We need a linear axis for clean rooms: a closed module with a carriage that takes trays and small tools past inspection stations. It carries 45 kg lying flat, with the load's centre up to 100 mm above the tool face, over 600 mm of travel at 2 m/s. It makes one full stroke every four seconds, round the clock, has to touch top speed on each, and should return to a point within ±0.05 mm. If someone hits the stop button at full speed, the load must come to rest before the end of travel. Plan on 400 a year. Later we want the same cross-section in lengths up to 3050 mm of travel.

It has to fit existing machines. The body is 170 mm wide with nothing beyond that except the vacuum tube, the tool face is at most 115 mm above the bed, and two people must be able to lift it in, so under 25 kg. The beds have two rows of five M8 screws, 138 mm apart at 200 pitch, with two 8 mm pins 600 apart in one row. Some have a 4 mm high shoulder instead, 15.2 mm outside that row. Tools use four M8 on 124 x 135 and two 8 mm pins 135 apart across the travel. Dust must stay inside; there is house vacuum on 10 mm tube with G1/4 fittings. The cabinets hold a 200 V drive for a 400 W servo, and 24 V.

The customer runs the machines itself and pays for its own repairs. So greasing must not mean opening the housing, a motor change must not mean lifting the axis off its bed, and the shaft bearings should last five years. We have machining centres, lathes and an assembly room. Around us are suppliers for castings, sheet metal, mouldings, gears, extrusions, grinding, welding, rubber and plating, plus the usual catalogue houses.

---

**What one stroke asks for**

To reach 2 m/s and stop again within 600 mm I ramp in 0.25 s, at 8 m/s². Each ramp takes 250 mm, which leaves 100 mm at full speed. The moving mass is about 54 kg: 45 of payload, about 3 of carriage, and some 6 allowed for the turning parts.

- Ramp: 54 × 8 = 432 N at the table.
- Average (rms) over four seconds: 432 × √(0.5/4) = 153 N.
- Distance: 0.6 m every four seconds is about 4,700 km a year, or 24,000 km in five years.

**Belt, reduction and seal**

| Choice | Option | At the brief's limits | Result |
|---|---|---|---|
| Drive | Ball screw, 20 mm, 40 lead | Needs 3000 rpm; at 3.3 m long it whips at about 300 | Out for the long versions |
| Drive | Toothed belt | Speed does not depend on length | Chosen |
| Motor | Straight on the drive shaft | 442 N × 14.3 mm = 6.3 N m, motor peaks at 3.8; its end would stand 128 mm from the middle, where 85 is allowed | Out |
| Motor | Crosswise behind the body, through a short belt | Fits the width; 2.25 times the torque | Chosen |
| Seal | Bellows | Pump air at each stroke; need folded length at both ends | Out |
| Seal | Steel strip running over the table | Length is free | Chosen |

**Force from the motor to the table**

A 400 W servo gives 1.27 N m rated and 3.8 N m peak at 3000 rpm. Pulleys of 32 and 72 teeth, then an 18-tooth AT5 pulley, move the carriage 18 × 5 / 2.25 = 40 mm a motor turn, so 3000 rpm is 2 m/s. With 96% for each belt and 10 N of drag, the table gets 174 N rated and 540 N peak, against 153 and 432 N needed.

- **Main belt:** AT5, 30 mm wide. The peak pull is 597 N before losses; by catalogue figures nine teeth bear about 650 N at this speed. Each run is set to 600 N.
- **Reduction belt:** AT3, 16 mm wide. 3.8 N m on a 15.3 mm radius pulls 249 N; twelve teeth bear about 365 N. Each run is set to 125 N, which puts 240 N on the motor shaft at rest and 250 N at peak torque, where about 245 N is allowed: missed by 2%.
- **Drive shaft:** the main belt pulls 1200 N at its middle and the short belt 240 N the other way on the overhang. That makes 18.7 N m on the 13 mm left under the key: 87 MPa. With a notch factor of 2 and the peak torque of 8.6 N m it is about 190 MPa, against some 250 MPa that C45 bears in rotating bending.
- **Bearings:** the far 6002 carries 746 N. With 5.6 kN of rating, (5600/746)³ million turns of 90 mm are about 38,000 km. The idler's two 6001 carry 600 N each; rated 5.1 kN, they last about 70,000 km.

**101 mm from bed to tool**

The idler and the belt's lower run lie between the two guides, and the drive pulley sits just past their ends. The 42 mm idler reaches down to 22 mm; set above the block tops, it would raise the tool face by 22 mm, past 115. Rail seats are at 16 mm, block tops at 44, and the saddle's top at 58. The table's legs rise through the opening in the top, its deck ends at 88.5, the strip crosses at 91.4, and six pads reach 101 through the cover.

The worst pitching comes at an emergency stop: 45 kg × 11.2 m/s² × 140 mm above the belt = 71 N m. Over blocks 124 mm apart that is 285 N each, plus 110 N of weight: a small part of the 12 kN or so that a size 20 block is rated for. The near rail lies against a milled shoulder, and a keel under the saddle lies against the near blocks, so the table is square to the travel.

**Keeping dust inside**

A 0.1 mm stainless strip lies on magnets along the opening. Two ribbed guides on the table lift it 13.4 mm, and shoes in the carriage cover lay it down again. Its bends have a 48 mm radius: 193,000 × 0.1 / 96 = about 200 MPa, both ways at every stroke, against some 500 MPa of fatigue strength for hard 301. Suction at the idler end draws room air in by the gaps under the carriage.

**Pieces**

| Pieces | Material | Process and what it asks |
|---|---|---|
| Base, side covers, table | 6063-T6 | Extruded: constant section; only working faces, ends and holes are machined |
| Belt clamps | 6063-T6 | Sawn from toothed bar, drilled |
| Idler cap, drive plate, saddle, idler fork, pulley block, motor plate, reduction housing, clamp caps | 6061-T6 | Milled; 400 a year does not pay for casting tools and their machining |
| Toothed pulleys | 6061-T6 | Turned, hobbed, hard anodised |
| Flanges, bearing cap, clamp collar | 6061-T6 | Turned |
| Drive shaft, idler axle | C45 | Turned, ground, nickel-plated |
| Spacers | 303 | Turned |
| Sealing strip; clamps and sensor flag; motor nut plate | 301; 304; S235 | Laser-cut; the flag is also bent |
| Carriage cover; strip guides, slide bars | ABS; acetal | Moulded: draft, thin walls |
| Window; gasket | PC; NBR | Routed; cut from sheet |

Motor, guides, belts, bearings, sensors, buffers, elbow and fasteners are bought.

**Stops and leads**

The drive brakes at peak force before the safety relay cuts torque: (597 + 10) N / 54 kg = 11.2 m/s², so 178 mm. The normal ramp would need 250 mm and always begins in time, so the load stops within the stroke. Before homing, the axis moves at 0.25 m/s at most. Four buffers stand 5 mm past the stroke.

No cable moves. Three slotted sensors sit on the base's floor; their leads end at one M12 socket on the drive plate. The motor's two short leads end in plugs behind it.

**Building and servicing**

Rails, blocks and sensors go on the base first, then the idler and the drive end without its motor. Saddle, belt, idler cap and table follow, then motor, short belt and side covers. The strip and the carriage cover come last: one end of the strip is clamped, the carriage runs to the other to lay it flat, and that end is clamped.

Grease nipples show in notches of the carriage cover, and each feeds the two blocks of its side. For a motor change, the reduction housing comes off, and the motor's four screws and its tension screw are slackened. Then the small pulley's outer flange and the short belt come off, and the motor once its four screws are out. The axis stays on its bed.

**Check against the brief**

| Target | Verdict |
|---|---|
| 45 kg, 600 mm, 2 m/s within each stroke | Met: 540 N peak against 432 |
| A stroke every 4 s | Met: 174 N rated against 153 |
| Stop within the travel | Met by calculation: 178 mm |
| ±0.05 mm | To be tested |
| 170 mm wide | Met: body 170, drive end within 82 of the middle; only the vacuum tube leaves sideways |
| Tool face up to 115 mm | Met: 101 |
| Under 25 kg | About 20 kg estimated, without the shock absorbers and the longer body they need; to be weighed with both |
| Bed, tool, vacuum and cabinet interfaces | Met: bed M8 at 138 × 200, pins 600 apart, shoulder 15.2 mm out; tool M8 at 124 × 135, pins 135 apart; G1/4; 200 V, 400 W, 24 V |
| Dust inside | To be tested by particle count |
| Greasing, motor change | Met |
| Shaft bearings for 24,000 km | Met by calculation: about 38,000 km |
| Up to 3050 mm | Sections and drive carry over; a long belt's repeatability is to be tested |

Weak spots, of which I accept only the missing brake and the work that a new main belt takes:

- The motor shaft has only 2% in hand at rest and is 2% over at peak torque, so the short belt's tension must be measured, not felt. Before release the drive must be limited to 3.5 N m and each run set to 115 N: then 230 N on the shaft, 497 N at the table and a stop in 193 mm.
- The main belt has 9% in hand at peak. The same limit makes that 18%; the belt's maker must confirm the 650 N.
- The buffers take about 0.5 m/s at full load (7 J). A runaway at top speed brings 108 J, and a runaway or a loss of mains near an end can do damage. The load could tear loose and hit someone, so a safe end stop is missed. Before release shock absorbers that take the 108 J and the motor's push on top must replace the buffers at both ends, in a body made longer to hold them: the reduction housing leaves them no room behind the drive plate. Their mounts have to be worked out with the body's length. Over a stroke of 25 mm they push with (108 + 540 × 0.025) / 0.025 = about 4,900 N on average. At the buffers' height that is 45 mm above the two M4 screws that hold the idler cap to the base, far too much for them, so the mounts must lead the force into the base itself. Each 100 mm of body also adds about 1.4 kg. The model still has the buffers and the shorter body.
- There is no brake, so the axis works level only.
- A new main belt means taking the table off, and the customer's tool with it.
- Wear of belts, strip and shoes is untested; an endurance run must show their life before release.

design.py (build123d, millimetres) builds the pieces and their assembly, and ends with product, the parts list, where each made piece names the folder of its shop programs. Its other words: bodies: what moves as one, the first standing still; joins: how the copies of a body hold; joints: a tree, each at 0 in the pose drawn; stops: copies that meet at the end of a range; couples: gears, screws, belts and cables; cables: drawn only; order: each copy with the way it comes from, and how far; show: about six seconds of the product at work; stands: false if it is held, hung or bolted down; mounted: what a wall, door or bench holds; bends: pressed aside as the other moves; in_place: wound, tied or threaded where it sits; carries: the load of its use; yearly: how many are made in a year; spec: the ratings, loads, sizes and flows of such a product; drives: what moves each axis; tools: tool points with their payload; tolerances: datums, sizes and fits that matter, by piece. Part 1 of 3:

FILE: design.py
"""Clean-room belt axis: 170 mm wide, 600 mm stroke, 45 kg, 400 W servo behind a 2.25:1 belt reduction."""
import math

from build123d import *


UP, DOWN, FRONT, BACK, NEAR, FAR = (0, 0, 1), (0, 0, -1), (1, 0, 0), (-1, 0, 0), (0, -1, 0), (0, 1, 0)
ON_TOP = (Align.CENTER, Align.CENTER, Align.MIN)
BELOW = (Align.CENTER, Align.CENTER, Align.MAX)
SIDES = (-1, 1)

# Threads and holes, by the screw's diameter
G14 = 13.16  # ISO 228 G1/4
PITCH = {3: 0.5, 4: 0.7, 5: 0.8, 8: 1.25, G14: 1.337, 16: 1.5}
TAP_DRILL = {3: 2.5, 4: 3.3, 5: 4.2, 8: 6.8, G14: 11.8, 16: 14.5}
CLEARANCE = {3: 3.4, 4: 4.5, 5: 5.5}
COUNTERBORE = {3: 6, 4: 8, 5: 10}
COUNTERSINK = {4: 9.1}
SEAT = {3: 3.3, 4: 4.4, 5: 5.4}  # depth of a counterbore
LEAD_IN = 0.5
EDGE_BREAK = 0.3
DOWEL_D, DOWEL_L, DOWEL_DEPTH, DOWEL_SLIDE = 5, 12, 7, 1
DOWEL_TIGHT, DOWEL_SLIP = DOWEL_D - 0.02, DOWEL_D + 0.02  # reamers for the piece that keeps a dowel and the one that slips on
PIN_D, PIN_DEPTH = 8, 10  # the customer's locating pins, 8 H7


def grid(xs, ys, zs):
    return [(x, y, z) for x in xs for y in ys for z in zs]


def both(size, middle=0):
    return middle - size, middle + size


def moved(points, x=0, y=0, z=0):
    return [(a + x, b + y, c + z) for a, b, c in points]


STROKE, OVERRUN = 600, 5
BASE_L = STROKE + 320
MID_X = BASE_L / 2
CARRIAGE_X = 525
WIDTH, BODY_H, SEAM_Z, AXIS_Z = 170, 78, 42, 47
HALF_W = WIDTH / 2

# Base
WALL_Y, LIP_Y, LIP_H = 75.5, 77.4, 2
FLOOR_Z, CHANNEL_Y, SHELF_Z, RELIEF_Y, RELIEF_H = 12, 30.2, 14, 40, 1
LEAD_Y, LEAD_GROOVE, LEAD_GROOVE_Z, LEAD_MOUTH, LEAD_LIP = 35.5, 3.4, 9.5, 2.5, 1  # a sensor's lead is pressed in past two lips
RAIL_Y, RAIL_Z, SHOULDER_Z, RAIL_PLAY = 52, 16, 19, 0.3
DATUM_H, DATUM_STEP = 5, 0.8
END_LIFT, END_STEP, END_STEP_R = 0.5, 1.2, 8.5  # both end pieces stay clear of the bed and of its reference shoulder
LINE_Z, LINE_W = 12.5, 2
SLOT_Z, SLOT_MOUTH, SLOT_LIP, SLOT_H, SLOT_DEPTH = 31, 3.6, 1.8, 5.7, 6.5  # keeps ISO 4032 M3 nuts from turning
MOUNT_HOLES = grid([MID_X + 200 * k for k in range(-2, 3)], both(69), [0])  # M8
MOUNT_PINS = grid(both(300, MID_X), [-69], [0])
MOUNT_THREAD = 12

# Profile rail, size 20 low type, and its ball block
RAIL_W, RAIL_H, RAIL_L, RAIL_PITCH, RAIL_END, RAIL_SEAT = 20, 15, BASE_L - 40, 60, 20, 6.5
BLOCK_W, BLOCK_L, BLOCK_STEEL_L, BLOCK_LOW, GUIDE_H, BLOCK_HOLES, BLOCK_X = 42, 69, 48, 6, 28, 32, 62
END_CAP_STEP = 0.2
RAIL_HOLES_X = [RAIL_END - RAIL_L / 2 + RAIL_PITCH * k for k in range(RAIL_L // RAIL_PITCH + 1)]
RAIL_SCREWS = grid([MID_X + x for x in RAIL_HOLES_X], both(RAIL_Y), [RAIL_Z])
RAIL_THREAD = 11

# Side covers, magnets and strip
COVER_CHAMFER = 3
COVER_WALL_Y, LAND_T, OPENING_Y = 78, 4, 46
SIDE_COVER_L = BASE_L - 0.4
COVER_SCREWS = grid([MID_X + 200 * k for k in range(-2, 3)], both(81), [BODY_H])
MAGNET_Y, MAGNET_W, MAGNET_T = 50, 5, 1.5
STRIP_W, STRIP_T = 106, 0.1  # thickness
STRIP_SHORT, STRIP_SLIDE = 2.5, 4  # at each end: room and slots for the length that the hump draws in
HUMP_FLAT, HUMP_R, HUMP_ANGLE, HUMP_STRAIGHT = 57, 48, 30, 1  # the strip's way over the table
HUMP_H = 2 * HUMP_R * (1 - math.cos(math.radians(HUMP_ANGLE))) + HUMP_STRAIGHT * math.sin(math.radians(HUMP_ANGLE))
HUMP_RUN = 2 * HUMP_R * math.sin(math.radians(HUMP_ANGLE)) + HUMP_STRAIGHT * math.cos(math.radians(HUMP_ANGLE))
CLAMP_L, CLAMP_W, CLAMP_T, CLAMP_R, CLAMP_SCREW_Y = 110, 20, 1.5, 1, 40
LAND_SCREW_Y = 62

# The boss on the inner face of both end pieces, from x = 0
BOSS_L, BOSS_Y, BOSS_Z, BOSS_R, CROWN_Y, ARCH_Y, ARCH_Z = CLAMP_W, 74.5, 42, 3.5, 43.5, 32, 70
STRIP_HOLES = grid([BOSS_L / 2], both(CLAMP_SCREW_Y), [BODY_H])
LAND_HOLES = grid([BOSS_L / 2], both(LAND_SCREW_Y), [BODY_H - LAND_T])
BUFFER_D, BUFFER_L, BUFFER_STUD = 16, 30, 10
BUFFER_HOLES = grid([BOSS_L], both(41), [52])
BOSS_THREAD, LAND_THREAD, BUFFER_THREAD = 9.5, 7.5, 11.5

# Idler cap: its inner face is x = 0
CAP_T, CAP_EDGE = 10, 1
RECESS_Y, RECESS_H, RECESS_DEPTH, RECESS_R = 48, 21, 5, 3
NOTCH_DEPTH, NOTCH_H = 8, 6.5
CAP_SCREWS = grid([-CAP_T], both(78.5), [6.5])
TENSION_SCREW = (-CAP_T, 0, 23)
PORT = (-CAP_T, 58, 57)  # suction port, ISO 228 G1/4
PORT_THREAD, ELBOW_TURN = 10, 10

# Drive plate: drawn like the cap, with its inner face on x = 0, and turned end for end
PLATE_T, PLATE_H = 12, 84
WINDOW_Y, WINDOW_Z, WINDOW_R = 18, (24, 69), 5.5  # the belt's way
PLATE_SCREWS = grid([-PLATE_T], both(69), [9]) + grid([-PLATE_T], both(48), [8])
PLATE_DOWELS = grid([0], both(58.5), [8])
SOCKET = (-PLATE_T, -48, 30)  # M16 x 1.5
SOCKET_STUB = 9
EDGE_HOLES = grid([-PLATE_T / 2], both(HALF_W), [48])  # M4
EARTH, EARTH_WASHER = (-PLATE_T, -76, 58), (4.3, 8, 1)
END_THREAD, EDGE_THREAD, EARTH_THREAD = 12, 8, 8.2

# Belts and pulleys (pitch, pitch line over the pulley, groove depth, groove width at its foot, width of the belt's tooth there, back)
AT5 = dict(pitch=5, offset=0.61, depth=1.1, foot=2.7, tooth=2.5, back=1.5)
AT3 = dict(pitch=3, offset=0.2, depth=1.0, foot=1.65, tooth=1.5, back=0.8)
FLANK = 25
MAIN_TEETH, IDLER_TEETH, MOTOR_TEETH, WHEEL_TEETH = 18, 23, 32, 72
BELT_L, BELT_W, SHORT_BELT_W, BELT_PLAY = 1950, 30, 16, 1
RATIO = WHEEL_TEETH / MOTOR_TEETH
LEAD = MAIN_TEETH * AT5["pitch"] / RATIO  # 40 mm a motor turn
DRIVE_X, MOTOR_OFFSET = BASE_L + 52.5, 69.4
IDLER_X = DRIVE_X - (BELT_L - (MAIN_TEETH + IDLER_TEETH) / 2 * AT5["pitch"]) / 2
FLANGE_D, FLANGE_SEAT, IDLER_FLANGE_D, IDLER_FLANGE_SEAT = 35, 24, 42, 32
FLANGE_T, FLANGE_PLAY, FLANGE_GRIP, FLARE_W, FLARE = 1.5, 0.1, 0.05, 3.5, 10  # a flange's rim falls away by 10 degrees, and leads the belt in
SWAGE_WALL, SWAGE_OVER, SWAGE_H = 1, 0.6, 0.6
TEETH_Y = BELT_W / 2 + BELT_PLAY
PULLEY_Y = TEETH_Y + FLANGE_T


def tip_radius(teeth, belt):
    return teeth * belt["pitch"] / (2 * math.pi) - belt["offset"]


BELT_Z = AXIS_Z + tip_radius(MAIN_TEETH, AT5)  # inner face of the upper run
IDLER_Z = BELT_Z - tip_radius(IDLER_TEETH, AT5)  # the idler is larger, to hold its bearings, and lies lower, so that this run is level

# Idler, about its axle
B6001 = (12, 28, 8)  # 6001-2RS with C3 clearance, as both rings are pressed
FORK_L, FORK_Y, FOOT_H, CHEEK_Y, CHEEK_X, CHEEK_TOP, CHEEK_EDGE = 62, 30, 8, (19.5, 25), 9, 54, 1
LUG_T, LUG_Y, LUG_TOP = 10, 8, 29
FORK_SCREWS = grid(both(20), both(25), [FLOOR_Z + FOOT_H])
TAKE_UP = 10
AXLE_BORE, AXLE_Y, CLIP_GROOVE, CLIP_D, CLIP_T = 10, 28, 8, 16, 1
AXLE_D = AXLE_BORE - 0.01  # 10 g6
CLIP_Y = (CHEEK_Y[1] + 0.1, CHEEK_Y[1] + 0.15 + CLIP_T)
SPACER_D, SPACER_T, SPACER_NECK, SPACER_NECK_L, SPACER_EDGE = 15.5, 1.9, B6001[0] + 0.01, B6001[2] - 0.5, 0.3  # its neck is pressed into the bearing, 12 m5
IDLER_BORE, IDLER_SEAT = 25, B6001[1] - 0.02  # 28 N7: the outer rings turn under the belt's pull

# Pulley block, about the drive shaft
B6002 = (15, 32, 9)
BLOCK_FROM, BLOCK_TO, BLOCK_Y, BLOCK_Z = BASE_L + PLATE_T - DRIVE_X, 33.5, 31, 35
POCKET_Y, POCKET_TO, POCKET_FLOOR, POCKET_R = 20.5, 22.5, -27, 8.5
BLOCK_SCREWS = grid([BLOCK_FROM], both(25.75), both(15))
BLOCK_DOWELS = grid([BLOCK_FROM], both(25.75), [0])
BLOCK_SCREW_THREAD, PANE_THREAD, BEARING_CAP_THREAD = 11, 6, 7
PANE_T, PANE_FROM = 3, BLOCK_FROM + 0.3
PANE_SCREWS = grid((-27.5, 19.5), both(25.5), [BLOCK_Z])
SPIGOT_D, SPIGOT_BORE, SPIGOT_H, SPIGOT_EDGE = 31.95, 27, 1.35, 0.3
BEARING_CAP_D, BEARING_CAP_T = 50, 4
BEARING_CAP_SCREWS = grid(both(14.5), [BLOCK_Y], both(14.5))
BEARING_CAP_HOLES = [(x, z, 0) for x, _, z in BEARING_CAP_SCREWS]
MOTOR_PLATE_SCREWS = grid(both(15), [-BLOCK_Y], both(22))

# Drive shaft, along y
COLLAR_D, PULLEY_BORE, WHEEL_BORE, KEY_W, KEY_SEAT, KEY_WAY = 19.5, 16, 14, 5, 3, 2.3  # DIN 6885 key 5 x 5
BEARING_OUT, SHAFT_SEAT = POCKET_Y + B6002[2], B6002[0] + 0.01  # 15 m5
SHAFT_SPACER = (15.05, 20, POCKET_Y - PULLEY_Y)
WHEEL_FROM, WHEEL_FACE = -BEARING_OUT - SHAFT_SPACER[2], -60.5
WHEEL_HUB_D, WHEEL_DISH_D = 25, 44
SHORT_BELT_Y = -55.5
SHORT_TEETH_Y = both(SHORT_BELT_W / 2 + BELT_PLAY, SHORT_BELT_Y)
KEY_L, KEYS_Y = 20, (0, -46)
# Diameter and start of each step; a step stops short of the face of what is clamped on it
SHAFT_STEPS = [(WHEEL_BORE - 0.01, WHEEL_FACE + 0.5), (SHAFT_SEAT, WHEEL_FROM + 0.5), (PULLEY_BORE - 0.01, -PULLEY_Y + 0.5), (COLLAR_D, PULLEY_Y)]
SHAFT_THREAD = 11.5
END_WASHER = (5.5, 18, 2)  # DIN 440

# Motor plate, gasket and reduction housing, about the drive shaft
CASE_X, CASE_Z, MOTOR_PLATE_T, MOTOR_PLATE_CHAMFER = (-38, 104.5), 38, 11, 2.5
CASE_MID, CASE_L = sum(CASE_X) / 2, CASE_X[1] - CASE_X[0]
CASE_Y = -BLOCK_Y - MOTOR_PLATE_T
HOUSING_H, HOUSING_R = 35, 1.5
HOUSING_WALL, HOUSING_FLOOR, POST, POST_R, WHEEL_ROOM_D = 4, 3, 10, 5.5, 72
GASKET_T, GASKET_HOLE, STOP_D, STOP_H = 1, 6.8, 6.5, 0.8  # four stops let the screws squeeze the gasket by 20 %
CASE_SCREWS = grid(both(CASE_L / 2 - POST / 2, CASE_MID), [CASE_Y], both(CASE_Z - POST / 2))
MOTOR_SLIDE, PILOT_SLOT = 3, 50.1
NUT_PLATE_W, NUT_PLATE_R, NUT_PLATE_T, NUT_PLATE_HOLE, NUT_PLAY, NUT_DEPTH = 59, 5, 6, 40, 0.3, 7
JACK_SCREW = (CASE_X[1], CASE_Y + NUT_DEPTH - NUT_PLATE_T / 2, 0)  # M3: draws the nut plate, and the motor with it, to tension the belt

# Servo motor with the standard 60 mm flange: pilot 50, holes 5.5 on a 70 circle, shaft 14 x 30
MOTOR_W, MOTOR_L, MOTOR_FLANGE_T, MOTOR_PILOT, MOTOR_PCD, MOTOR_SHAFT_D, MOTOR_SHAFT_L = 60, 97, 6.5, 50, 70, 14, 30
MOTOR_HOLE = MOTOR_PCD / 2 * math.sqrt(0.5)
MOTOR_BOLTS = grid(both(MOTOR_HOLE, MOTOR_OFFSET), [CASE_Y], both(MOTOR_HOLE))
MOTOR_X = DRIVE_X + MOTOR_OFFSET
POWER_LEAD_Y, ENCODER_LEAD_Y, OUTLET_H, POWER_PLUG_X, ENCODER_PLUG_X, PLUG_L = 3, 43, 6, 1134, 1127, 24
SLEEVE_D, SLEEVE_L, SLEEVE_EDGE, SLIT_W, SLIT_L = 16.5, 10, 0.3, 1, 8  # the motor pulley's clamping end
CLAMP_COLLAR_D, COLLAR_SCREW_X, COLLAR_SEAT, COLLAR_SLIT = 34, 12.5, 5, 1.5

# Saddle, about the carriage's middle
SADDLE_Z, SADDLE_TOP = RAIL_Z + GUIDE_H, 58
SADDLE_X = MID_X - STROKE / 2 - OVERRUN - BOSS_L - BUFFER_L
SADDLE_Y, SADDLE_BAY_X, SADDLE_BAY_Y, SADDLE_R = 73, 66, 29, 7
KEEL_Y, KEEL_Z, KEEL_EDGE = (BLOCK_W / 2 - RAIL_Y, 25), SADDLE_Z - 3, 0.4  # its near side is the shoulder for the reference rail's blocks
SADDLE_SCREWS = [(x + i, y + j, SADDLE_TOP) for x in both(BLOCK_X) for y in both(RAIL_Y) for i in both(BLOCK_HOLES / 2) for j in both(BLOCK_HOLES / 2)]
SADDLE_SEAT, SADDLE_STEP_Y = 7, 62.5
GREASE_X, GREASE_Y, GREASE_Z, GREASE_D, GREASE_DEPTH = 32, 31, 84.5, 2.5, 1.5
GREASE_PORTS = grid(both(GREASE_X), both(RAIL_Y), [SADDLE_Z])
O_RING, O_RING_SEAT_D, O_RING_SEAT = (3, 1.5), 5.8, 1  # the seat grips the ring's rim; it is squeezed by 20 % on the block's end cap
SLANT_Y, SLANT_L = RAIL_Y - (SADDLE_TOP - SADDLE_Z - O_RING_SEAT), 22  # holes at 45 degrees lead from the grooves to the ports
BELT_CLAMP_L, BELT_CLAMP_W, BELT_CLAMP_X, BELT_CAP_H, BELT_CAP_WAY = 40, 50, 22.5, 5, BELT_W + 0.5
BELT_CAP_DEPTH = AT5["back"] - 0.2  # the cap squeezes the belt's back
BELT_CLAMP_SCREWS = grid(both(12.5), both(20.5), [0])
FLAG_L, FLAG_T, FLAG_Y, FLAG_LOW, FLAG_FOOT = 30, 1.2, 23, 19, 17
FLAG_SCREWS = grid(both(6), [FLAG_Y - 12], [KEEL_Z])

# Table
TABLE_X, TABLE_Y, TOOL_Z = 70, 74.5, 101
LEG_Y, TUNNEL_Z, DECK_Z, PAD_Y, RIM_Z = (27, 43.5), 76.5, (79.5, 88.5), 59.5, 97.5
PADS_X = [(-70, -30), (-15, 15), (30, 70)]
TOOL_HOLES = grid(both(62), both(67.5), [TOOL_Z])  # M8
TOOL_PINS = grid([0], both(67.5), [TOOL_Z])
TOOL_THREAD, NIPPLE_THREAD, SIDE_THREAD = 13, 7, 6
TABLE_SCREW_Y = 37.5
TABLE_SCREWS = grid((-62, -18, 18, 62), both(TABLE_SCREW_Y), [DECK_Z[1]])
TABLE_SEAT = 16
TABLE_DOWELS = grid([0], both(TABLE_SCREW_Y), [SADDLE_TOP])
NIPPLES = grid([0], both(TABLE_Y), [GREASE_Z])  # in the cover's wide notches, midway between two blocks
SIDE_HOLE_X = 32
SIDE_HOLES = [(side * SIDE_HOLE_X, side * TABLE_Y, GREASE_Z) for side in SIDES]  # M3, for an outside flag, in the small notches
CATCH_X, CATCH_W, CATCH_Z, CATCH_BITE, CATCH_TAPER, CATCH_SLOPE = 48, 12, 84.5, 0.5, 3, 50
CATCH_RISE = math.tan(math.radians(CATCH_SLOPE))
REBATE_L, REBATE_DEPTH, REBATE_R, REBATE_Z = 14, 1, 4.5, CATCH_Z + 0.7
GUIDE_FROM, GUIDE_TO, GUIDE_Y, GUIDE_Z, GUIDE_T, GUIDE_R = 48, 78, 31, 82, 2.5, 4.5
GUIDE_RIB_Y, GUIDE_RIB_T, GUIDE_PLAY = 25, 3, 0.2
GUIDE_SCREW_X, GUIDE_SCREW_Y = 56, 16
GUIDE_SCREWS = grid(both(GUIDE_SCREW_X), both(GUIDE_SCREW_Y), [GUIDE_Z])

# Carriage cover and slide bars
HOOD_X, HOOD_Y, HOOD_CREASE, HOOD_NOSE_Y, HOOD_R, HOOD_EDGE = 113, 77.7, 75, 61.5, 6, 1.5
HOOD_Z, HOOD_NOSE_Z, HOOD_BLEND, DRAFT = (80.5, 100), 92, 12, 2
HOOD_WALL, HOOD_COVE = 2.2, 0.8
PAD_PLAY = 0.3
SKIRT_NOTCHES = [(-SIDE_HOLE_X, 8, 89.5, 3), (0, 15, 88.5, 2)]  # middle, width, top, radius
BAR_X, BAR_W, BAR_Y, BAR_Z, BAR_SCREW_Y = 105.5, 7, 52, (82, 84.5), 30
BAR_SCREWS, BAR_SCREW_D, BAR_SCREW_L, BAR_PILOT = grid(both(BAR_X), both(BAR_SCREW_Y), [BAR_Z[0]]), 2.5, 8, 2
SHOE_Y, SHOE_W, SHOE_L, SHOE_R, SHOE_WALL, SHOE_PLAY = 42.5, 18, 6.6, 1, 1.8, 0.3
SOLE_Z = BODY_H + STRIP_T + SHOE_PLAY

# Slotted sensors: idler-end limit, home, drive-end limit
SENSORS_X = (MID_X - STROKE / 2 - FLAG_L / 2 - 2, MID_X + STROKE / 2 - FLAG_L / 2 - 10, MID_X + STROKE / 2 + FLAG_L / 2 + 2)
SENSOR_W, SENSOR_T, SENSOR_H, SENSOR_FOOT, SENSOR_LEAD_D = 13.4, 6, 12, 3, 2.8
SENSOR_HOLES, SENSOR_THREAD = grid([-7], both(4), [0]), 6
SENSOR_SCREWS = [p for x in SENSORS_X for p in moved(SENSOR_HOLES, x, FLAG_Y, FLOOR_Z)]
SENSOR_PLUG, SENSOR_PLUG_Z = (8, 7.5, 3.5), 2.75
P_CLIPS_X, P_CLIP_W, P_CLIP_BORE, P_CLIP_T, P_CLIP_REACH, P_CLIP_THREAD = (BASE_L - 95, BASE_L - 42), 6, 6.2, 1, 8, 7
P_CLIP_Z = P_CLIP_BORE / 2 + P_CLIP_T
P_CLIP_SCREWS = grid(P_CLIPS_X, [FLAG_Y - P_CLIP_REACH], [FLOOR_Z])


def on(points, normal):
    """A place at each point of a face, with z out of the face."""
    return [Plane(origin=p, z_dir=normal).location for p in points]


def at_drive_end(points):
    """Points of the drive plate, where they lie on the axis."""
    return [(BASE_L - x, -y, z) for x, y, z in points]


def at_drive_plate(points):
    """Points of the pulley block's foot, where they lie on the drive plate's outer face."""
    return [(-PLATE_T, y, AXIS_Z + z) for _, y, z in points]


def side_of(points, side):
    return [p for p in points if p[1] * side > 0]


def pilot_depth(size, thread):
    return thread + 2.5 * PITCH[size]


def holes(points, normal, d, depth):
    with Locations(*on(points, normal)):
        Cylinder(d / 2, depth, align=BELOW, mode=Mode.SUBTRACT)


def countersinks(points, normal, d, down_to):
    with Locations(*on(points, normal)):
        Cone(down_to / 2, d / 2, (d - down_to) / 2, align=BELOW, mode=Mode.SUBTRACT)


def tapped(points, normal, size, thread):
    """Blind threads, with the tap drill running on below them."""
    holes(points, normal, TAP_DRILL[size], pilot_depth(size, thread))
    holes(points, normal, size, thread)


def pin_holes(points, normal, d, depth):
    holes(points, normal, d, depth)
    countersinks(points, normal, d + 2 * LEAD_IN, d)


def reamed(points, normal, d, depth):
    """Blind pin holes, with the drill running on below the reamer."""
    holes(points, normal, round(d - 0.2, 1), depth + 1)
    pin_holes(points, normal, d, depth)


def dowel_seats(points, normal):
    """A hole for the first dowel and a slot along y for the second, so that their distance may stray."""
    reamed(points[:1], normal, DOWEL_SLIP, DOWEL_DEPTH)
    with BuildSketch(Plane(points[1], x_dir=FAR, z_dir=normal)) as way:
        SlotCenterToCenter(DOWEL_SLIDE, DOWEL_SLIP)
    extrude(way.sketch, -DOWEL_DEPTH, mode=Mode.SUBTRACT)


def counterbored(points, normal, size, through, seat=None):
    holes(points, normal, CLEARANCE[size], through)
    holes(points, normal, COUNTERBORE[size], seat or SEAT[size])


def countersunk(points, normal, size, through):
    holes(points, normal, CLEARANCE[size], through)
    countersinks(points, normal, COUNTERSINK[size], CLEARANCE[size])


def mirrored(half):
    """A closed outline from its right half, which runs from the middle line back to it."""
    return half + [(-u, v) for u, v in reversed(half)]


def corners(sketch, *points):
    return [v for v in sketch.vertices() if any(math.hypot(abs(v.X) - abs(u), v.Y - w) < 0.01 for u, w in points)]


def turned(profile):
    """Revolves an outline of (radius, z) about z, into the part that is being built."""
    with BuildSketch(Plane.XZ) as section:
        Polygon(*profile, align=None)
    revolve(section.sketch, Axis.Z)


# ---------------------------------------------------------------- body

def base_section(stock=0):
    """The extrusion, (y, z). With stock it is as extruded: feet, datum faces, channel, rail seats and shoulders are still to be milled."""
    slot_in, lip_in = HALF_W - SLOT_DEPTH, HALF_W - SLOT_LIP
    foot = [(HALF_W, -stock)] if stock else [(HALF_W - DATUM_STEP, 0), (HALF_W - DATUM_STEP, DATUM_H), (HALF_W, DATUM_H)]
    channel = [(CHANNEL_Y - 2 * stock, FLOOR_Z + stock)] if stock else [(CHANNEL_Y, SHELF_Z - LEAD_IN), (CHANNEL_Y, FLOOR_Z)]
    groove = [(LEAD_MOUTH, SHELF_Z), (LEAD_MOUTH, SHELF_Z - LEAD_LIP), (LEAD_GROOVE, SHELF_Z - LEAD_LIP - 0.5), (LEAD_GROOVE, LEAD_GROOVE_Z)]
    halves = []
    for play in (RAIL_PLAY, 0):
        shoulder = RAIL_Y + RAIL_W / 2 + (-stock if stock else play)
        halves.append([
            (RELIEF_Y, RELIEF_H), (RELIEF_Y + 1, -stock), *foot,
            (HALF_W, LINE_Z - LINE_W / 2), (HALF_W - LINE_W / 2, LINE_Z), (HALF_W, LINE_Z + LINE_W / 2),
            (HALF_W, SLOT_Z - SLOT_MOUTH / 2), (lip_in, SLOT_Z - SLOT_MOUTH / 2), (lip_in, SLOT_Z - SLOT_H / 2), (slot_in, SLOT_Z - SLOT_H / 2),
            (slot_in, SLOT_Z + SLOT_H / 2), (lip_in, SLOT_Z + SLOT_H / 2), (lip_in, SLOT_Z + SLOT_MOUTH / 2), (HALF_W, SLOT_Z + SLOT_MOUTH / 2),
            (HALF_W, SEAM_Z - 0.5), (HALF_W - 0.5, SEAM_Z), (LIP_Y, SEAM_Z), (LIP_Y, SEAM_Z + LIP_H - 0.5), (LIP_Y - 0.5, SEAM_Z + LIP_H),
            (WALL_Y, SEAM_Z + LIP_H), (WALL_Y, SHOULDER_Z + 1), (WALL_Y - 1, SHOULDER_Z), (shoulder, SHOULDER_Z), (shoulder, RAIL_Z + stock),
            (RAIL_Y - RAIL_W / 2 - 1, RAIL_Z + stock), (RAIL_Y - RAIL_W / 2 - 1, SHELF_Z),
            *[(LEAD_Y + w / 2, z) for w, z in groove], *[(LEAD_Y - w / 2, z) for w, z in reversed(groove)],
            (CHANNEL_Y + LEAD_IN, SHELF_Z), *channel])
    return halves[0] + [(-y, z) for y, z in reversed(halves[1])]


def make_base():
    with BuildPart() as base:
        with BuildSketch(Plane.YZ):
            Polygon(*base_section(), align=None)
        extrude(amount=BASE_L, dir=FRONT)
        tapped(RAIL_SCREWS, UP, 5, RAIL_THREAD)
        tapped(SENSOR_SCREWS, UP, 3, SENSOR_THREAD)
        tapped(P_CLIP_SCREWS, UP, 3, P_CLIP_THREAD)
        holes(moved(COVER_SCREWS, z=SEAM_Z - BODY_H), UP, 3, SEAM_Z - SLOT_Z)
        holes(moved(FORK_SCREWS, IDLER_X, z=-FOOT_H), UP, 5, FLOOR_Z)
        tapped(MOUNT_HOLES, DOWN, 8, MOUNT_THREAD)
        pin_holes(MOUNT_PINS, DOWN, PIN_D, PIN_DEPTH)
        tapped(moved(CAP_SCREWS, CAP_T), BACK, 4, END_THREAD)
        tapped(at_drive_end(moved(PLATE_SCREWS, PLATE_T)), FRONT, 5, END_THREAD)
        pin_holes(at_drive_end(PLATE_DOWELS), FRONT, DOWEL_TIGHT, DOWEL_DEPTH)
    return base.part


def side_cover_section():
    """The far cover, (y, z): wall, chamfered shoulder, and the land with its magnet groove."""
    under = BODY_H - LAND_T
    groove = both(MAGNET_W / 2 + 0.1, MAGNET_Y)
    return [(COVER_WALL_Y + 0.5, SEAM_Z), (HALF_W - 0.5, SEAM_Z), (HALF_W, SEAM_Z + 0.5), (HALF_W, BODY_H - COVER_CHAMFER), (HALF_W - COVER_CHAMFER, BODY_H),
            (groove[1], BODY_H), (groove[1], BODY_H - MAGNET_T), (groove[0], BODY_H - MAGNET_T), (groove[0], BODY_H),
            (OPENING_Y, BODY_H), (OPENING_Y, under + 1), (OPENING_Y + 1, under), (COVER_WALL_Y - 2, under), (COVER_WALL_Y, under - 2), (COVER_WALL_Y, SEAM_Z + 0.5)]


SIDE_COVER_SCREWS = moved(side_of(COVER_SCREWS, 1), -MID_X)
SIDE_COVER_END_SCREWS = grid(both(MID_X - BOSS_L / 2), [LAND_SCREW_Y], [BODY_H])


def make_side_cover():
    with BuildPart() as cover:
        with BuildSketch(Plane.YZ):
            Polygon(*side_cover_section(), align=None)
        extrude(amount=SIDE_COVER_L / 2, both=True)
        counterbored(SIDE_COVER_SCREWS, UP, 3, BODY_H - SEAM_Z)
        countersunk(SIDE_COVER_END_SCREWS, UP, 4, LAND_T)
    return cover.part


def boss_section():
    """An arch over the belt that carries the strip's end, the covers' lands and two buffers."""
    under = BODY_H - LAND_T
    with BuildSketch(Plane.YZ) as boss:
        Polygon(*mirrored([(ARCH_Y, ARCH_Z), (ARCH_Y, BOSS_Z), (BOSS_Y, BOSS_Z), (BOSS_Y, under), (CROWN_Y, under), (CROWN_Y, BODY_H)]), align=None)
        fillet(corners(boss, (CROWN_Y, under)), BOSS_R)
        fillet(corners(boss, (ARCH_Y, ARCH_Z)), BOSS_R + 1)
    return boss


def end_outline(height):
    with BuildSketch(Plane.YZ) as outline:
        with Locations((0, END_LIFT)):
            Rectangle(WIDTH, height - END_LIFT, align=(Align.CENTER, Align.MIN))
        chamfer(corners(outline, (HALF_W, height)), COVER_CHAMFER)
        with Locations(*[(y, 0) for y in both(HALF_W - END_STEP + END_STEP_R)]):  # set back behind the base's datum faces
            SlotCenterToCenter(2 * (DATUM_H + END_LIFT), 2 * END_STEP_R, rotation=90, mode=Mode.SUBTRACT)
    return outline


def add_boss():
    extrude(boss_section().sketch, BOSS_L, dir=FRONT)
    tapped(STRIP_HOLES, UP, 4, BOSS_THREAD)
    tapped(LAND_HOLES, UP, 4, LAND_THREAD)
    tapped(BUFFER_HOLES, FRONT, 5, BUFFER_THREAD)


def make_idler_cap():
    with BuildPart() as cap:
        extrude(end_outline(BODY_H).sketch, CAP_T, dir=BACK)
        chamfer(cap.faces().sort_by(Axis.X)[0].edges(), CAP_EDGE)
        add_boss()
        with BuildSketch(Plane.YZ.offset(-CAP_T)):
            RectangleRounded(2 * RECESS_Y, 2 * RECESS_H, RECESS_R)
        extrude(amount=RECESS_DEPTH, mode=Mode.SUBTRACT)
        with BuildSketch(Plane.YZ.offset(-CAP_T)):  # nuts pass here into the side slots
            with Locations((-HALF_W, SLOT_Z), (HALF_W, SLOT_Z)):
                SlotOverall(2 * NOTCH_DEPTH, NOTCH_H)
        extrude(amount=CAP_T, mode=Mode.SUBTRACT)
        counterbored(CAP_SCREWS, BACK, 4, CAP_T)
        counterbored([TENSION_SCREW], BACK, 5, CAP_T, RECESS_DEPTH)
        holes([PORT], BACK, TAP_DRILL[G14], CAP_T + BOSS_L)
        holes([PORT], BACK, G14, PORT_THREAD)
    return cap.part


def make_drive_plate():
    with BuildPart() as plate:
        extrude(end_outline(PLATE_H).sketch, PLATE_T, dir=BACK)
        add_boss()
        with BuildSketch(Plane.YZ):
            with Locations((0, sum(WINDOW_Z) / 2)):
                RectangleRounded(2 * WINDOW_Y, WINDOW_Z[1] - WINDOW_Z[0], WINDOW_R)
        extrude(amount=-PLATE_T, mode=Mode.SUBTRACT)
        counterbored(PLATE_SCREWS, BACK, 5, PLATE_T)
        dowel_seats(PLATE_DOWELS, FRONT)
        counterbored(moved(at_drive_plate(BLOCK_SCREWS), PLATE_T), FRONT, 5, PLATE_T)
        dowel_seats(at_drive_plate(BLOCK_DOWELS), BACK)
        holes([SOCKET], BACK, 16, PLATE_T)
        tapped([EARTH], BACK, 4, EARTH_THREAD)
        tapped(side_of(EDGE_HOLES, -1), NEAR, 4, EDGE_THREAD)
        tapped(side_of(EDGE_HOLES, 1), FAR, 4, EDGE_THREAD)
    return plate.part


def make_sealing_strip():
    """Flat when free; drawn as it lies, lifted over the table. Its origin is under the carriage's middle."""
    with BuildPart() as strip:
        with BuildSketch(Plane.XZ):
            with BuildLine():
                for side, end in ((-1, CARRIAGE_X - STRIP_SHORT), (1, BASE_L - CARRIAGE_X - STRIP_SHORT)):
                    ends = []
                    for lift in (0, STRIP_T):
                        crown = Line((0, HUMP_H + lift), (side * HUMP_FLAT, HUMP_H + lift))
                        over = JernArc(crown @ 1, crown % 1, HUMP_R + lift, -side * HUMP_ANGLE)
                        slope = Line(over @ 1, over @ 1 + (over % 1) * HUMP_STRAIGHT)
                        under = JernArc(slope @ 1, slope % 1, HUMP_R - lift, side * HUMP_ANGLE)
                        ends.append(Line(under @ 1, (side * end, lift)) @ 1)
                    Line(*ends)
            make_face()
        extrude(amount=STRIP_W / 2, both=True)
        with BuildSketch():
            with Locations(*[(x - CARRIAGE_X, y) for x, y, _ in STRIP_HOLES + at_drive_end(STRIP_HOLES)]):
                SlotCenterToCenter(STRIP_SLIDE, CLEARANCE[4])
        extrude(amount=STRIP_T, mode=Mode.SUBTRACT)
    return strip.part


def make_strip_clamp():
    with BuildPart() as clamp:
        with BuildSketch():
            RectangleRounded(CLAMP_W, CLAMP_L, CLAMP_R)
        extrude(amount=CLAMP_T)
        holes(grid([0], both(CLAMP_SCREW_Y), [CLAMP_T]), UP, CLEARANCE[4], CLAMP_T)
    return clamp.part


# ---------------------------------------------------------------- carriage

SADDLE_CLAMP_SCREWS = [p for x in both(BELT_CLAMP_X) for p in moved(BELT_CLAMP_SCREWS, x, z=SADDLE_TOP)]


def slanted_holes(side):
    """Where the drill starts, just over the saddle, and the way that it comes from."""
    lift = 1.4
    return grid(both(GREASE_X), [side * (SLANT_Y - lift)], [SADDLE_TOP + lift]), (0, -side * math.sqrt(0.5), math.sqrt(0.5))


def saddle_outline():
    with BuildSketch() as outline:
        Rectangle(2 * SADDLE_X, 2 * SADDLE_Y)
        chamfer(outline.vertices(), 3)
        with Locations((-SADDLE_X, 0), (SADDLE_X, 0)):  # bays that clear the idler, with the buffers pressed in
            RectangleRounded(2 * (SADDLE_X - SADDLE_BAY_X), 2 * SADDLE_BAY_Y, SADDLE_R, mode=Mode.SUBTRACT)
    return outline


def make_saddle():
    thick = SADDLE_TOP - SADDLE_Z
    with BuildPart() as saddle:
        extrude(Pos(0, 0, SADDLE_Z) * saddle_outline().sketch, thick)
        with BuildSketch(Plane.XY.offset(KEEL_Z)):
            add(saddle_outline().sketch)
            with Locations((0, sum(KEEL_Y) / 2)):
                Rectangle(2 * SADDLE_X, KEEL_Y[1] - KEEL_Y[0], mode=Mode.INTERSECT)
        extrude(amount=SADDLE_Z - KEEL_Z)
        chamfer(saddle.edges().group_by(Axis.Z)[0], KEEL_EDGE)
        with Locations(*grid([0], both(SADDLE_Y), [SADDLE_TOP])):  # ledges for the outer screws
            Box(2 * SADDLE_X, 2 * (SADDLE_Y - SADDLE_STEP_Y), SADDLE_SEAT, align=BELOW, mode=Mode.SUBTRACT)
        counterbored(SADDLE_SCREWS, UP, 5, thick, SADDLE_SEAT)
        holes(moved(TABLE_SCREWS, z=SADDLE_TOP - DECK_Z[1]), UP, 5, thick)
        holes(SADDLE_CLAMP_SCREWS, UP, 4, SADDLE_TOP - KEEL_Z)
        holes(FLAG_SCREWS, DOWN, 3, SADDLE_TOP - KEEL_Z)
        reamed(TABLE_DOWELS, UP, DOWEL_TIGHT, DOWEL_DEPTH)
        holes(GREASE_PORTS, DOWN, O_RING_SEAT_D, O_RING_SEAT)
        for side in SIDES:  # under each leg of the table, a groove that is fed at its middle shares the grease between two blocks
            with BuildSketch(Plane.XY.offset(SADDLE_TOP)):
                with Locations((0, side * GREASE_Y)):
                    SlotCenterToCenter(2 * GREASE_X, GREASE_D)
                with Locations(*grid(both(GREASE_X), [side * (GREASE_Y + SLANT_Y) / 2], [0])):
                    SlotCenterToCenter(SLANT_Y - GREASE_Y, GREASE_D, rotation=90)
            extrude(amount=-GREASE_DEPTH, mode=Mode.SUBTRACT)
            holes(*slanted_holes(side), GREASE_D, SLANT_L)
    return saddle.part


def table_section(stock=0):
    """The extrusion, (y, z). stock stands under the legs and on the pads."""
    return mirrored([(LEG_Y[0] - 1, TUNNEL_Z), (LEG_Y[0], TUNNEL_Z - 1), (LEG_Y[0], SADDLE_TOP - stock), (LEG_Y[1], SADDLE_TOP - stock),
                     (LEG_Y[1], DECK_Z[0] - 1), (LEG_Y[1] + 1, DECK_Z[0]), (TABLE_Y, DECK_Z[0]), (TABLE_Y, TOOL_Z + stock), (PAD_Y, TOOL_Z + stock),
                     (PAD_Y, DECK_Z[1] + 2), (PAD_Y - 2, DECK_Z[1])])


GREASE_DROPS = [(x, math.copysign(GREASE_Y, y), SADDLE_TOP) for x, y, _ in NIPPLES]
GREASE_BORE = TABLE_Y - GREASE_Y + 2


def make_table():
    with BuildPart() as table:
        with BuildSketch(Plane.YZ):
            Polygon(*table_section(), align=None)
        extrude(amount=TABLE_X, both=True)
        with BuildSketch(Plane.XY.offset(RIM_Z)):  # the cover rests between the pads
            for (_, start), (end, _) in zip(PADS_X, PADS_X[1:]):
                with Locations(((start + end) / 2, 0)):
                    Rectangle(end - start, WIDTH)
        extrude(amount=TOOL_Z - RIM_Z, mode=Mode.SUBTRACT)
        with BuildSketch(Plane.XY.offset(GUIDE_Z)):  # seats of the strip guides
            with Locations((-TABLE_X, 0), (TABLE_X, 0)):
                RectangleRounded(2 * (TABLE_X - GUIDE_FROM + GUIDE_PLAY), 2 * (GUIDE_Y + GUIDE_PLAY), GUIDE_R)
        extrude(amount=DECK_Z[1] - GUIDE_Z, mode=Mode.SUBTRACT)
        with BuildSketch(Plane.XY.offset(DECK_Z[0])):  # rebates for the cover's catches
            with GridLocations(2 * CATCH_X, 2 * (TABLE_Y - REBATE_DEPTH + REBATE_R), 2, 2):
                SlotCenterToCenter(REBATE_L, 2 * REBATE_R)
        extrude(amount=REBATE_Z - DECK_Z[0], mode=Mode.SUBTRACT)
        tapped(TOOL_HOLES, UP, 8, TOOL_THREAD)
        reamed(TOOL_PINS, UP, PIN_D, PIN_DEPTH)
        counterbored(TABLE_SCREWS, UP, 5, DECK_Z[1] - SADDLE_TOP, TABLE_SEAT)
        dowel_seats(TABLE_DOWELS, DOWN)
        holes(GUIDE_SCREWS, UP, 3, GUIDE_Z - TUNNEL_Z)
        holes(GREASE_DROPS, DOWN, GREASE_D, GREASE_Z - SADDLE_TOP)
        for side, normal in zip(SIDES, (NEAR, FAR)):
            holes(side_of(NIPPLES, side), normal, TAP_DRILL[5], GREASE_BORE)
            holes(side_of(NIPPLES, side), normal, 5, NIPPLE_THREAD)
            tapped(side_of(SIDE_HOLES, side), normal, 3, SIDE_THREAD)
    return table.part


def hood_body(wall=0, roof=0):
    """The cover's outer body, or with wall and roof the room inside it."""
    low, high = HOOD_Z
    with BuildPart() as body:
        with BuildSketch(Plane.XY.offset(low)) as plan:
            Polygon(*mirrored([(HOOD_CREASE, -HOOD_Y), (HOOD_X, -HOOD_NOSE_Y), (HOOD_X, HOOD_NOSE_Y), (HOOD_CREASE, HOOD_Y)]), align=None)
            fillet(plan.vertices(), HOOD_R)
            if wall:
                offset(amount=-wall)
        extrude(amount=high - low + 1, taper=DRAFT)
        with BuildSketch(Plane.XZ) as side:
            Polygon(*mirrored([(HOOD_X, low), (HOOD_X, HOOD_NOSE_Z - roof), (HOOD_CREASE - 3, high - roof)]), align=None)
            if not wall:
                fillet(side.vertices().group_by(Axis.Y)[-1], HOOD_BLEND)
        extrude(amount=HALF_W, both=True, mode=Mode.INTERSECT)
        top = [f for f in body.faces() if f.normal_at().Z > 0.9]
        rim = [e for f in top for e in f.edges() if not (abs(e.center().Y) < 1 and abs(e.center().X) < HOOD_CREASE)]
        fillet(rim, HOOD_COVE if wall else HOOD_EDGE)
    return body.part


def catch(side):
    """A rib down the skirt, under a pad's window, that ends in a barb. Its holding face slopes, so that the cover pulls off by hand, one end first."""
    inner, spread = TABLE_Y + PAD_PLAY, (HOOD_Z[1] - HOOD_Z[0]) * math.tan(math.radians(CATCH_TAPER))
    with BuildPart() as rib:
        with BuildSketch(Plane.YZ):
            Polygon(*[(side * y, z) for y, z in [(HOOD_Y - HOOD_WALL, HOOD_Z[0]), (HOOD_Y - 1.5, HOOD_Z[0]), (HOOD_Y - 1.5, RIM_Z), (inner, RIM_Z),
                                                 (TABLE_Y + 0.15, CATCH_Z + (CATCH_BITE + 0.15) * CATCH_RISE), (TABLE_Y - CATCH_BITE, CATCH_Z), (TABLE_Y - CATCH_BITE, CATCH_Z - 0.6)]], align=None)
        extrude(amount=CATCH_W, both=True)
        with BuildSketch(Plane.XZ):
            Polygon(*mirrored([(CATCH_W / 2, HOOD_Z[0]), (CATCH_W / 2 + spread, HOOD_Z[1])]), align=None)
        extrude(amount=HALF_W, both=True, mode=Mode.INTERSECT)
    return rib.part


def make_carriage_cover():
    low, high = HOOD_Z
    with BuildPart() as hood:
        add(hood_body())
        add(hood_body(HOOD_WALL, high - RIM_Z), mode=Mode.SUBTRACT)
        with BuildSketch(Plane.XY.offset(RIM_Z - 1)):  # windows for the six pads
            for start, end in PADS_X:
                with Locations(*grid([(start + end) / 2], both((PAD_Y + TABLE_Y) / 2), [0])):
                    Rectangle(end - start + 2 * PAD_PLAY, TABLE_Y - PAD_Y + 2 * PAD_PLAY)
        extrude(amount=TOOL_Z - RIM_Z + 1, mode=Mode.SUBTRACT)
        for side in SIDES:
            with Locations(*grid(both(CATCH_X), [0], [0])):
                add(catch(side))
            for x, width, top, radius in SKIRT_NOTCHES:
                with BuildSketch(Plane.XZ.offset(-side * TABLE_Y)) as notch:
                    with Locations((-side * x, top)):
                        Trapezoid(width + 1, top - low + 1, 87, align=(Align.CENTER, Align.MAX))
                    fillet(notch.vertices().group_by(Axis.Y)[-1], radius)
                extrude(amount=-side * 5, mode=Mode.SUBTRACT)
        bosses = moved(BAR_SCREWS, z=BAR_Z[1] - BAR_Z[0])
        with Locations(*bosses):  # bosses of the slide bars
            Cone(BAR_SCREW_D, BAR_SCREW_D + 0.15, HOOD_NOSE_Z - BAR_Z[1], align=ON_TOP)
        holes(bosses, DOWN, BAR_PILOT, BAR_SCREW_L - 1.5)
        with Locations((0, -GUIDE_RIB_Y / 2, RIM_Z), (0, GUIDE_RIB_Y / 2, RIM_Z)):  # ribs under the roof
            Box(2 * TABLE_X, 1.4, 2.5, align=BELOW)
    return hood.part


def make_strip_guide():
    """Two narrow ribs lift the strip; drawn where it lies toward the drive end."""
    crown = BODY_H + HUMP_H
    nose = crown - HUMP_R + math.sqrt(HUMP_R ** 2 - (GUIDE_TO - HUMP_FLAT) ** 2)
    with BuildPart() as guide:
        with BuildSketch(Plane.XY.offset(GUIDE_Z)) as plan:
            with Locations(((GUIDE_FROM + GUIDE_TO) / 2, 0)):
                Rectangle(GUIDE_TO - GUIDE_FROM, 2 * GUIDE_Y)
            fillet(plan.vertices(), GUIDE_R)
        extrude(amount=GUIDE_T)
        with BuildPart(mode=Mode.PRIVATE) as rib:
            with BuildSketch(Plane.XY.offset(GUIDE_Z + GUIDE_T)):
                with Locations(((GUIDE_FROM + GUIDE_TO) / 2, 0)):
                    Rectangle(GUIDE_TO - GUIDE_FROM - 1, GUIDE_RIB_T)
            extrude(amount=HUMP_H, taper=1)
            with BuildSketch(Plane.XZ):
                with BuildLine():
                    Polyline((GUIDE_TO, nose), (GUIDE_TO, GUIDE_Z), (GUIDE_FROM, GUIDE_Z), (GUIDE_FROM, crown - 1), (GUIDE_FROM + 4, crown), (HUMP_FLAT, crown))
                    RadiusArc((HUMP_FLAT, crown), (GUIDE_TO, nose), HUMP_R)
                make_face()
            extrude(amount=GUIDE_RIB_T, both=True, mode=Mode.INTERSECT)
        with Locations((0, -GUIDE_RIB_Y), (0, GUIDE_RIB_Y)):
            add(rib.part)
        holes(grid([GUIDE_SCREW_X], both(GUIDE_SCREW_Y), [GUIDE_Z]), DOWN, CLEARANCE[3], GUIDE_T)
    return guide.part


def shoe_hollows():
    """The shoes are cored from above."""
    with BuildPart() as hollows:
        with BuildSketch(Plane.XY.offset(BAR_Z[1])):
            with Locations((0, -SHOE_Y), (0, SHOE_Y)):
                RectangleRounded(SHOE_L - 2 * SHOE_WALL, SHOE_W - 2 * SHOE_WALL, SHOE_R)
        extrude(amount=SOLE_Z + SHOE_WALL - BAR_Z[1], taper=1)
    return hollows.part


def make_slide_bar():
    """Two broad shoes lay the strip down on the magnets again. It presses on them with 4 N: 0.025 MPa, or 0.05 MPa m/s at top speed."""
    low, high = BAR_Z
    with BuildPart() as bar:
        with BuildSketch(Plane.XY.offset(low)):
            RectangleRounded(BAR_W, 2 * BAR_Y, 2)
        extrude(amount=high - low)
        with BuildSketch(Plane.XY.offset(low)):
            with Locations((0, -SHOE_Y), (0, SHOE_Y)):
                RectangleRounded(SHOE_L, SHOE_W, 2)
        extrude(amount=SOLE_Z - low, taper=1)
        fillet(bar.edges().group_by(Axis.Z)[0], SHOE_R)
        add(shoe_hollows(), mode=Mode.SUBTRACT)
        holes(grid([0], both(BAR_SCREW_Y), [high]), UP, BAR_SCREW_D + 0.3, high - low)
    return bar.part


BELT_CLAMP_H = BELT_Z - SADDLE_TOP


def belt_clamp_section():
    """The toothed bar, (x, z), with the belt's grooves on top."""
    pitch, depth, half = AT5["pitch"], AT5["depth"], BELT_CLAMP_L / 2
    foot, mouth = AT5["foot"] / 2, AT5["foot"] / 2 + depth * math.tan(math.radians(FLANK))
    grooves = [(half - pitch * (k + 0.5) + x, BELT_CLAMP_H - z) for k in range(BELT_CLAMP_L // pitch) for x, z in ((mouth, 0), (foot, depth), (-foot, depth), (-mouth, 0))]
    return [(-half, 0), (half, 0), (half, BELT_CLAMP_H), *grooves, (-half, BELT_CLAMP_H)]


def make_belt_clamp():
    with BuildPart() as clamp:
        with BuildSketch(Plane.XZ):
            Polygon(*belt_clamp_section(), align=None)
        extrude(amount=BELT_CLAMP_W / 2, both=True)
        holes(BELT_CLAMP_SCREWS, DOWN, CLEARANCE[4], BELT_CLAMP_H)
    return clamp.part


def make_belt_clamp_cap():
    with BuildPart() as cap:
        Box(BELT_CLAMP_L, BELT_CLAMP_W, BELT_CAP_H, align=ON_TOP)
        Box(BELT_CLAMP_L, BELT_CAP_WAY, BELT_CAP_DEPTH, align=ON_TOP, mode=Mode.SUBTRACT)
        holes(BELT_CLAMP_SCREWS, DOWN, CLEARANCE[4], BELT_CAP_H)
    return cap.part


def make_sensor_flag():
    inner, outer = both(FLAG_T / 2, FLAG_Y)
    with BuildPart() as flag:
        with BuildSketch(Plane.YZ) as section:
            Polygon((outer - FLAG_FOOT, KEEL_Z), (outer - FLAG_FOOT, KEEL_Z - FLAG_T), (inner, KEEL_Z - FLAG_T), (inner, FLAG_LOW), (outer, FLAG_LOW), (outer, KEEL_Z), align=None)
            fillet(corners(section, (inner, KEEL_Z - FLAG_T)), FLAG_T)
            fillet(corners(section, (outer, KEEL_Z)), 2 * FLAG_T)
        extrude(amount=FLAG_L / 2, both=True)
        holes(FLAG_SCREWS, UP, CLEARANCE[3], FLAG_T)
    return flag.part

# ---------------------------------------------------------------- pulleys, about z

def add_teeth(teeth, belt, start, end):
    """A toothed rim from start to end, with a groove on x."""
    tip = tip_radius(teeth, belt)
    root, mouth = tip - belt["depth"], belt["foot"] / 2 + 2 * belt["depth"] * math.tan(math.radians(FLANK))
    with BuildSketch(Plane.XY.offset(start)) as rim:
        Circle(tip)
        with PolarLocations(0, teeth):
            Polygon((root, -belt["foot"] / 2), (tip + belt["depth"], -mouth), (tip + belt["depth"], mouth), (root, belt["foot"] / 2), align=None, mode=Mode.SUBTRACT)
    extrude(rim.sketch, end - start, dir=UP)


def keyway(bore, start, end):
    with Locations((0, 0, start)):
        Box(bore / 2 + KEY_WAY, KEY_W, end - start, align=(Align.MIN, Align.CENTER, Align.MIN), mode=Mode.SUBTRACT)


def main_pulley(teeth, flange_seat, swaged):
    """Teeth, and at each end a seat for a flange with the lip that is swaged over it."""
    seat, lip = flange_seat / 2, flange_seat / 2 - SWAGE_WALL
    if swaged:
        end = [(seat, PULLEY_Y), (seat + SWAGE_OVER, PULLEY_Y), (seat + SWAGE_OVER, PULLEY_Y + SWAGE_H), (lip, PULLEY_Y + SWAGE_H)]
    else:
        end = [(seat, PULLEY_Y + SWAGE_WALL), (lip, PULLEY_Y + SWAGE_WALL)]
    half = end + [(lip, PULLEY_Y), (0, PULLEY_Y)]
    turned([(r, -z) for r, z in reversed(half)] + half)
    add_teeth(teeth, AT5, -TEETH_Y, TEETH_Y)


def make_drive_pulley(swaged=True):
    with BuildPart() as pulley:
        main_pulley(MAIN_TEETH, FLANGE_SEAT, swaged)
        holes([(0, 0, PULLEY_Y)], UP, PULLEY_BORE, 2 * PULLEY_Y)
        for side, normal in zip(SIDES, (DOWN, UP)):
            countersinks([(0, 0, side * PULLEY_Y)], normal, PULLEY_BORE + 2 * LEAD_IN, PULLEY_BORE)
        keyway(PULLEY_BORE, -PULLEY_Y, PULLEY_Y)
    return pulley.part


def make_idler_pulley(swaged=True):
    with BuildPart() as pulley:
        main_pulley(IDLER_TEETH, IDLER_FLANGE_SEAT, swaged)
        holes([(0, 0, PULLEY_Y)], UP, IDLER_BORE, 2 * PULLEY_Y)
        for side, normal in zip(SIDES, (DOWN, UP)):
            pin_holes([(0, 0, side * PULLEY_Y)], normal, IDLER_SEAT, B6001[2])
    return pulley.part


def ring(bore, outside, thick):
    with BuildPart() as part:
        Cylinder(outside / 2, thick, align=ON_TOP)
        Cylinder(bore / 2, thick, align=ON_TOP, mode=Mode.SUBTRACT)
    return part.part


FLARE_DROP = FLARE_W * math.tan(math.radians(FLARE))


def flange(bore, outside):
    """Its belt side lies on z = 0."""
    r = outside / 2
    with BuildPart() as disc:
        turned([(bore / 2, 0), (r - FLARE_W, 0), (r, FLARE_DROP), (r, FLANGE_T), (bore / 2, FLANGE_T)])
    return disc.part


def make_pulley_flange():
    return flange(FLANGE_SEAT + FLANGE_PLAY, FLANGE_D)


def make_idler_flange():
    return flange(IDLER_FLANGE_SEAT + FLANGE_PLAY, IDLER_FLANGE_D)


def make_motor_pulley_flange():
    return flange(CLEARANCE[5], FLANGE_D)


def make_idler_spacer():
    """A collar from z = 0 outward, on a neck that stays in the bearing."""
    bore, neck, edge = AXLE_BORE / 2, SPACER_NECK / 2, SPACER_EDGE
    with BuildPart() as spacer:
        turned([(bore, edge - SPACER_NECK_L), (bore + edge, -SPACER_NECK_L), (neck - edge, -SPACER_NECK_L), (neck, edge - SPACER_NECK_L), (neck, 0), (SPACER_D / 2, 0),
                (SPACER_D / 2, SPACER_T - edge), (SPACER_D / 2 - edge, SPACER_T), (bore + LEAD_IN, SPACER_T), (bore, SPACER_T - LEAD_IN)])
    return spacer.part


def make_shaft_spacer():
    return ring(*SHAFT_SPACER)


def make_reduction_pulley():
    outer, inner = SHORT_TEETH_Y
    with BuildPart() as pulley:
        add_teeth(WHEEL_TEETH, AT3, outer, inner)
        with Locations((0, 0, inner)):
            Cylinder(WHEEL_HUB_D / 2, WHEEL_FROM - inner, align=ON_TOP)
        holes([(0, 0, outer)], DOWN, WHEEL_DISH_D, WHEEL_FACE - outer)
        holes([(0, 0, WHEEL_FROM)], UP, WHEEL_BORE, WHEEL_FROM - outer)
        countersinks([(0, 0, WHEEL_FROM)], UP, WHEEL_BORE + 2 * LEAD_IN, WHEEL_BORE)
        keyway(WHEEL_BORE, WHEEL_FACE, WHEEL_FROM)
    return pulley.part


MOTOR_SHAFT_END = -BLOCK_Y - MOTOR_SHAFT_L
SLEEVE_FROM = SHORT_TEETH_Y[1] + FLANGE_T
SLEEVE_END = SLEEVE_FROM + SLEEVE_L
MOTOR_PULLEY_SEAT = FLANGE_SEAT + FLANGE_PLAY + FLANGE_GRIP


def make_motor_pulley():
    """A collar squeezes its slit sleeve on the motor's shaft, without play, and backs the inner flange, which is pressed on."""
    outer, inner = SHORT_TEETH_Y
    with BuildPart() as pulley:
        add_teeth(MOTOR_TEETH, AT3, outer, inner)
        with Locations((0, 0, inner)):
            Cylinder(MOTOR_PULLEY_SEAT / 2, FLANGE_T, align=ON_TOP)
        chamfer(pulley.edges().group_by(Axis.Z)[-1], SLEEVE_EDGE)
        with Locations((0, 0, SLEEVE_FROM)):
            Cylinder(SLEEVE_D / 2, SLEEVE_L, align=ON_TOP)
        chamfer(pulley.edges().group_by(Axis.Z)[-1], SLEEVE_EDGE)
        holes([(0, 0, SLEEVE_END)], UP, MOTOR_SHAFT_D, SLEEVE_END - MOTOR_SHAFT_END)
        countersinks([(0, 0, SLEEVE_END)], UP, MOTOR_SHAFT_D + 2 * SLEEVE_EDGE, MOTOR_SHAFT_D)
        holes([(0, 0, outer)], DOWN, CLEARANCE[5], SHORT_BELT_W)
        with Locations((0, 0, SLEEVE_END)):
            Box(2 * SLEEVE_D, SLIT_W, SLIT_L, align=BELOW, mode=Mode.SUBTRACT)
    return pulley.part


def make_clamp_collar():
    with BuildPart() as collar:
        add(ring(SLEEVE_D, CLAMP_COLLAR_D, SLEEVE_L))
        Box(CLAMP_COLLAR_D, COLLAR_SLIT, SLEEVE_L, align=(Align.MIN, Align.CENTER, Align.MIN), mode=Mode.SUBTRACT)
        holes([(COLLAR_SCREW_X, 0, SLEEVE_L / 2)], FAR, 4, CLAMP_COLLAR_D / 2)
        counterbored([(COLLAR_SCREW_X, CLAMP_COLLAR_D / 2, SLEEVE_L / 2)], FAR, 4, CLAMP_COLLAR_D / 2, CLAMP_COLLAR_D / 2 - COLLAR_SEAT)
    return collar.part


def shaft_profile():
    """(radius, z) from the reduction pulley's end."""
    profile, before = [], SHAFT_STEPS[0][0] - 2 * LEAD_IN
    for d, start in SHAFT_STEPS[:-1]:
        profile += [(before / 2, start), (d / 2, start + LEAD_IN)]
        before = d
    return profile + [(before / 2, PULLEY_Y), (COLLAR_D / 2, PULLEY_Y), (COLLAR_D / 2, POCKET_Y), (SHAFT_SEAT / 2, POCKET_Y),
                      (SHAFT_SEAT / 2, BEARING_OUT - LEAD_IN), (SHAFT_SEAT / 2 - LEAD_IN, BEARING_OUT)]


def make_drive_shaft():
    profile = shaft_profile()
    with BuildPart() as shaft:
        turned([(0, profile[0][1]), *profile, (0, BEARING_OUT)])
        for z, d in zip(KEYS_Y, (PULLEY_BORE, WHEEL_BORE)):
            with BuildSketch(Plane.YZ.offset(d / 2 - KEY_SEAT)):
                with Locations((0, z)):
                    SlotOverall(KEY_L, KEY_W, rotation=90)
            extrude(amount=KEY_W, mode=Mode.SUBTRACT)
        tapped([(0, 0, profile[0][1])], DOWN, 5, SHAFT_THREAD)
    return shaft.part


def axle_profile():
    r, (inner, outer) = AXLE_D / 2, CLIP_Y
    half = [(r, inner), (CLIP_GROOVE / 2, inner), (CLIP_GROOVE / 2, outer), (r, outer), (r, AXLE_Y - LEAD_IN), (r - LEAD_IN, AXLE_Y)]
    return [(u, -z) for u, z in reversed(half)] + half


def make_idler_axle():
    with BuildPart() as axle:
        turned([(0, -AXLE_Y), *axle_profile(), (0, AXLE_Y)])
    return axle.part


def make_bearing_cap():
    with BuildPart() as cap:
        Cylinder(BEARING_CAP_D / 2, BEARING_CAP_T, align=ON_TOP)
        chamfer(cap.edges().group_by(Axis.Z)[-1], LEAD_IN)
        Cylinder(SPIGOT_D / 2, SPIGOT_H, align=BELOW)
        chamfer(cap.edges().group_by(Axis.Z)[0], SPIGOT_EDGE)
        holes([(0, 0, -SPIGOT_H)], DOWN, SPIGOT_BORE, SPIGOT_H)
        holes(BEARING_CAP_HOLES, DOWN, CLEARANCE[3], BEARING_CAP_T)
    return cap.part


# ---------------------------------------------------------------- idler fork and drive end

FORK_BACK = -FORK_L / 2
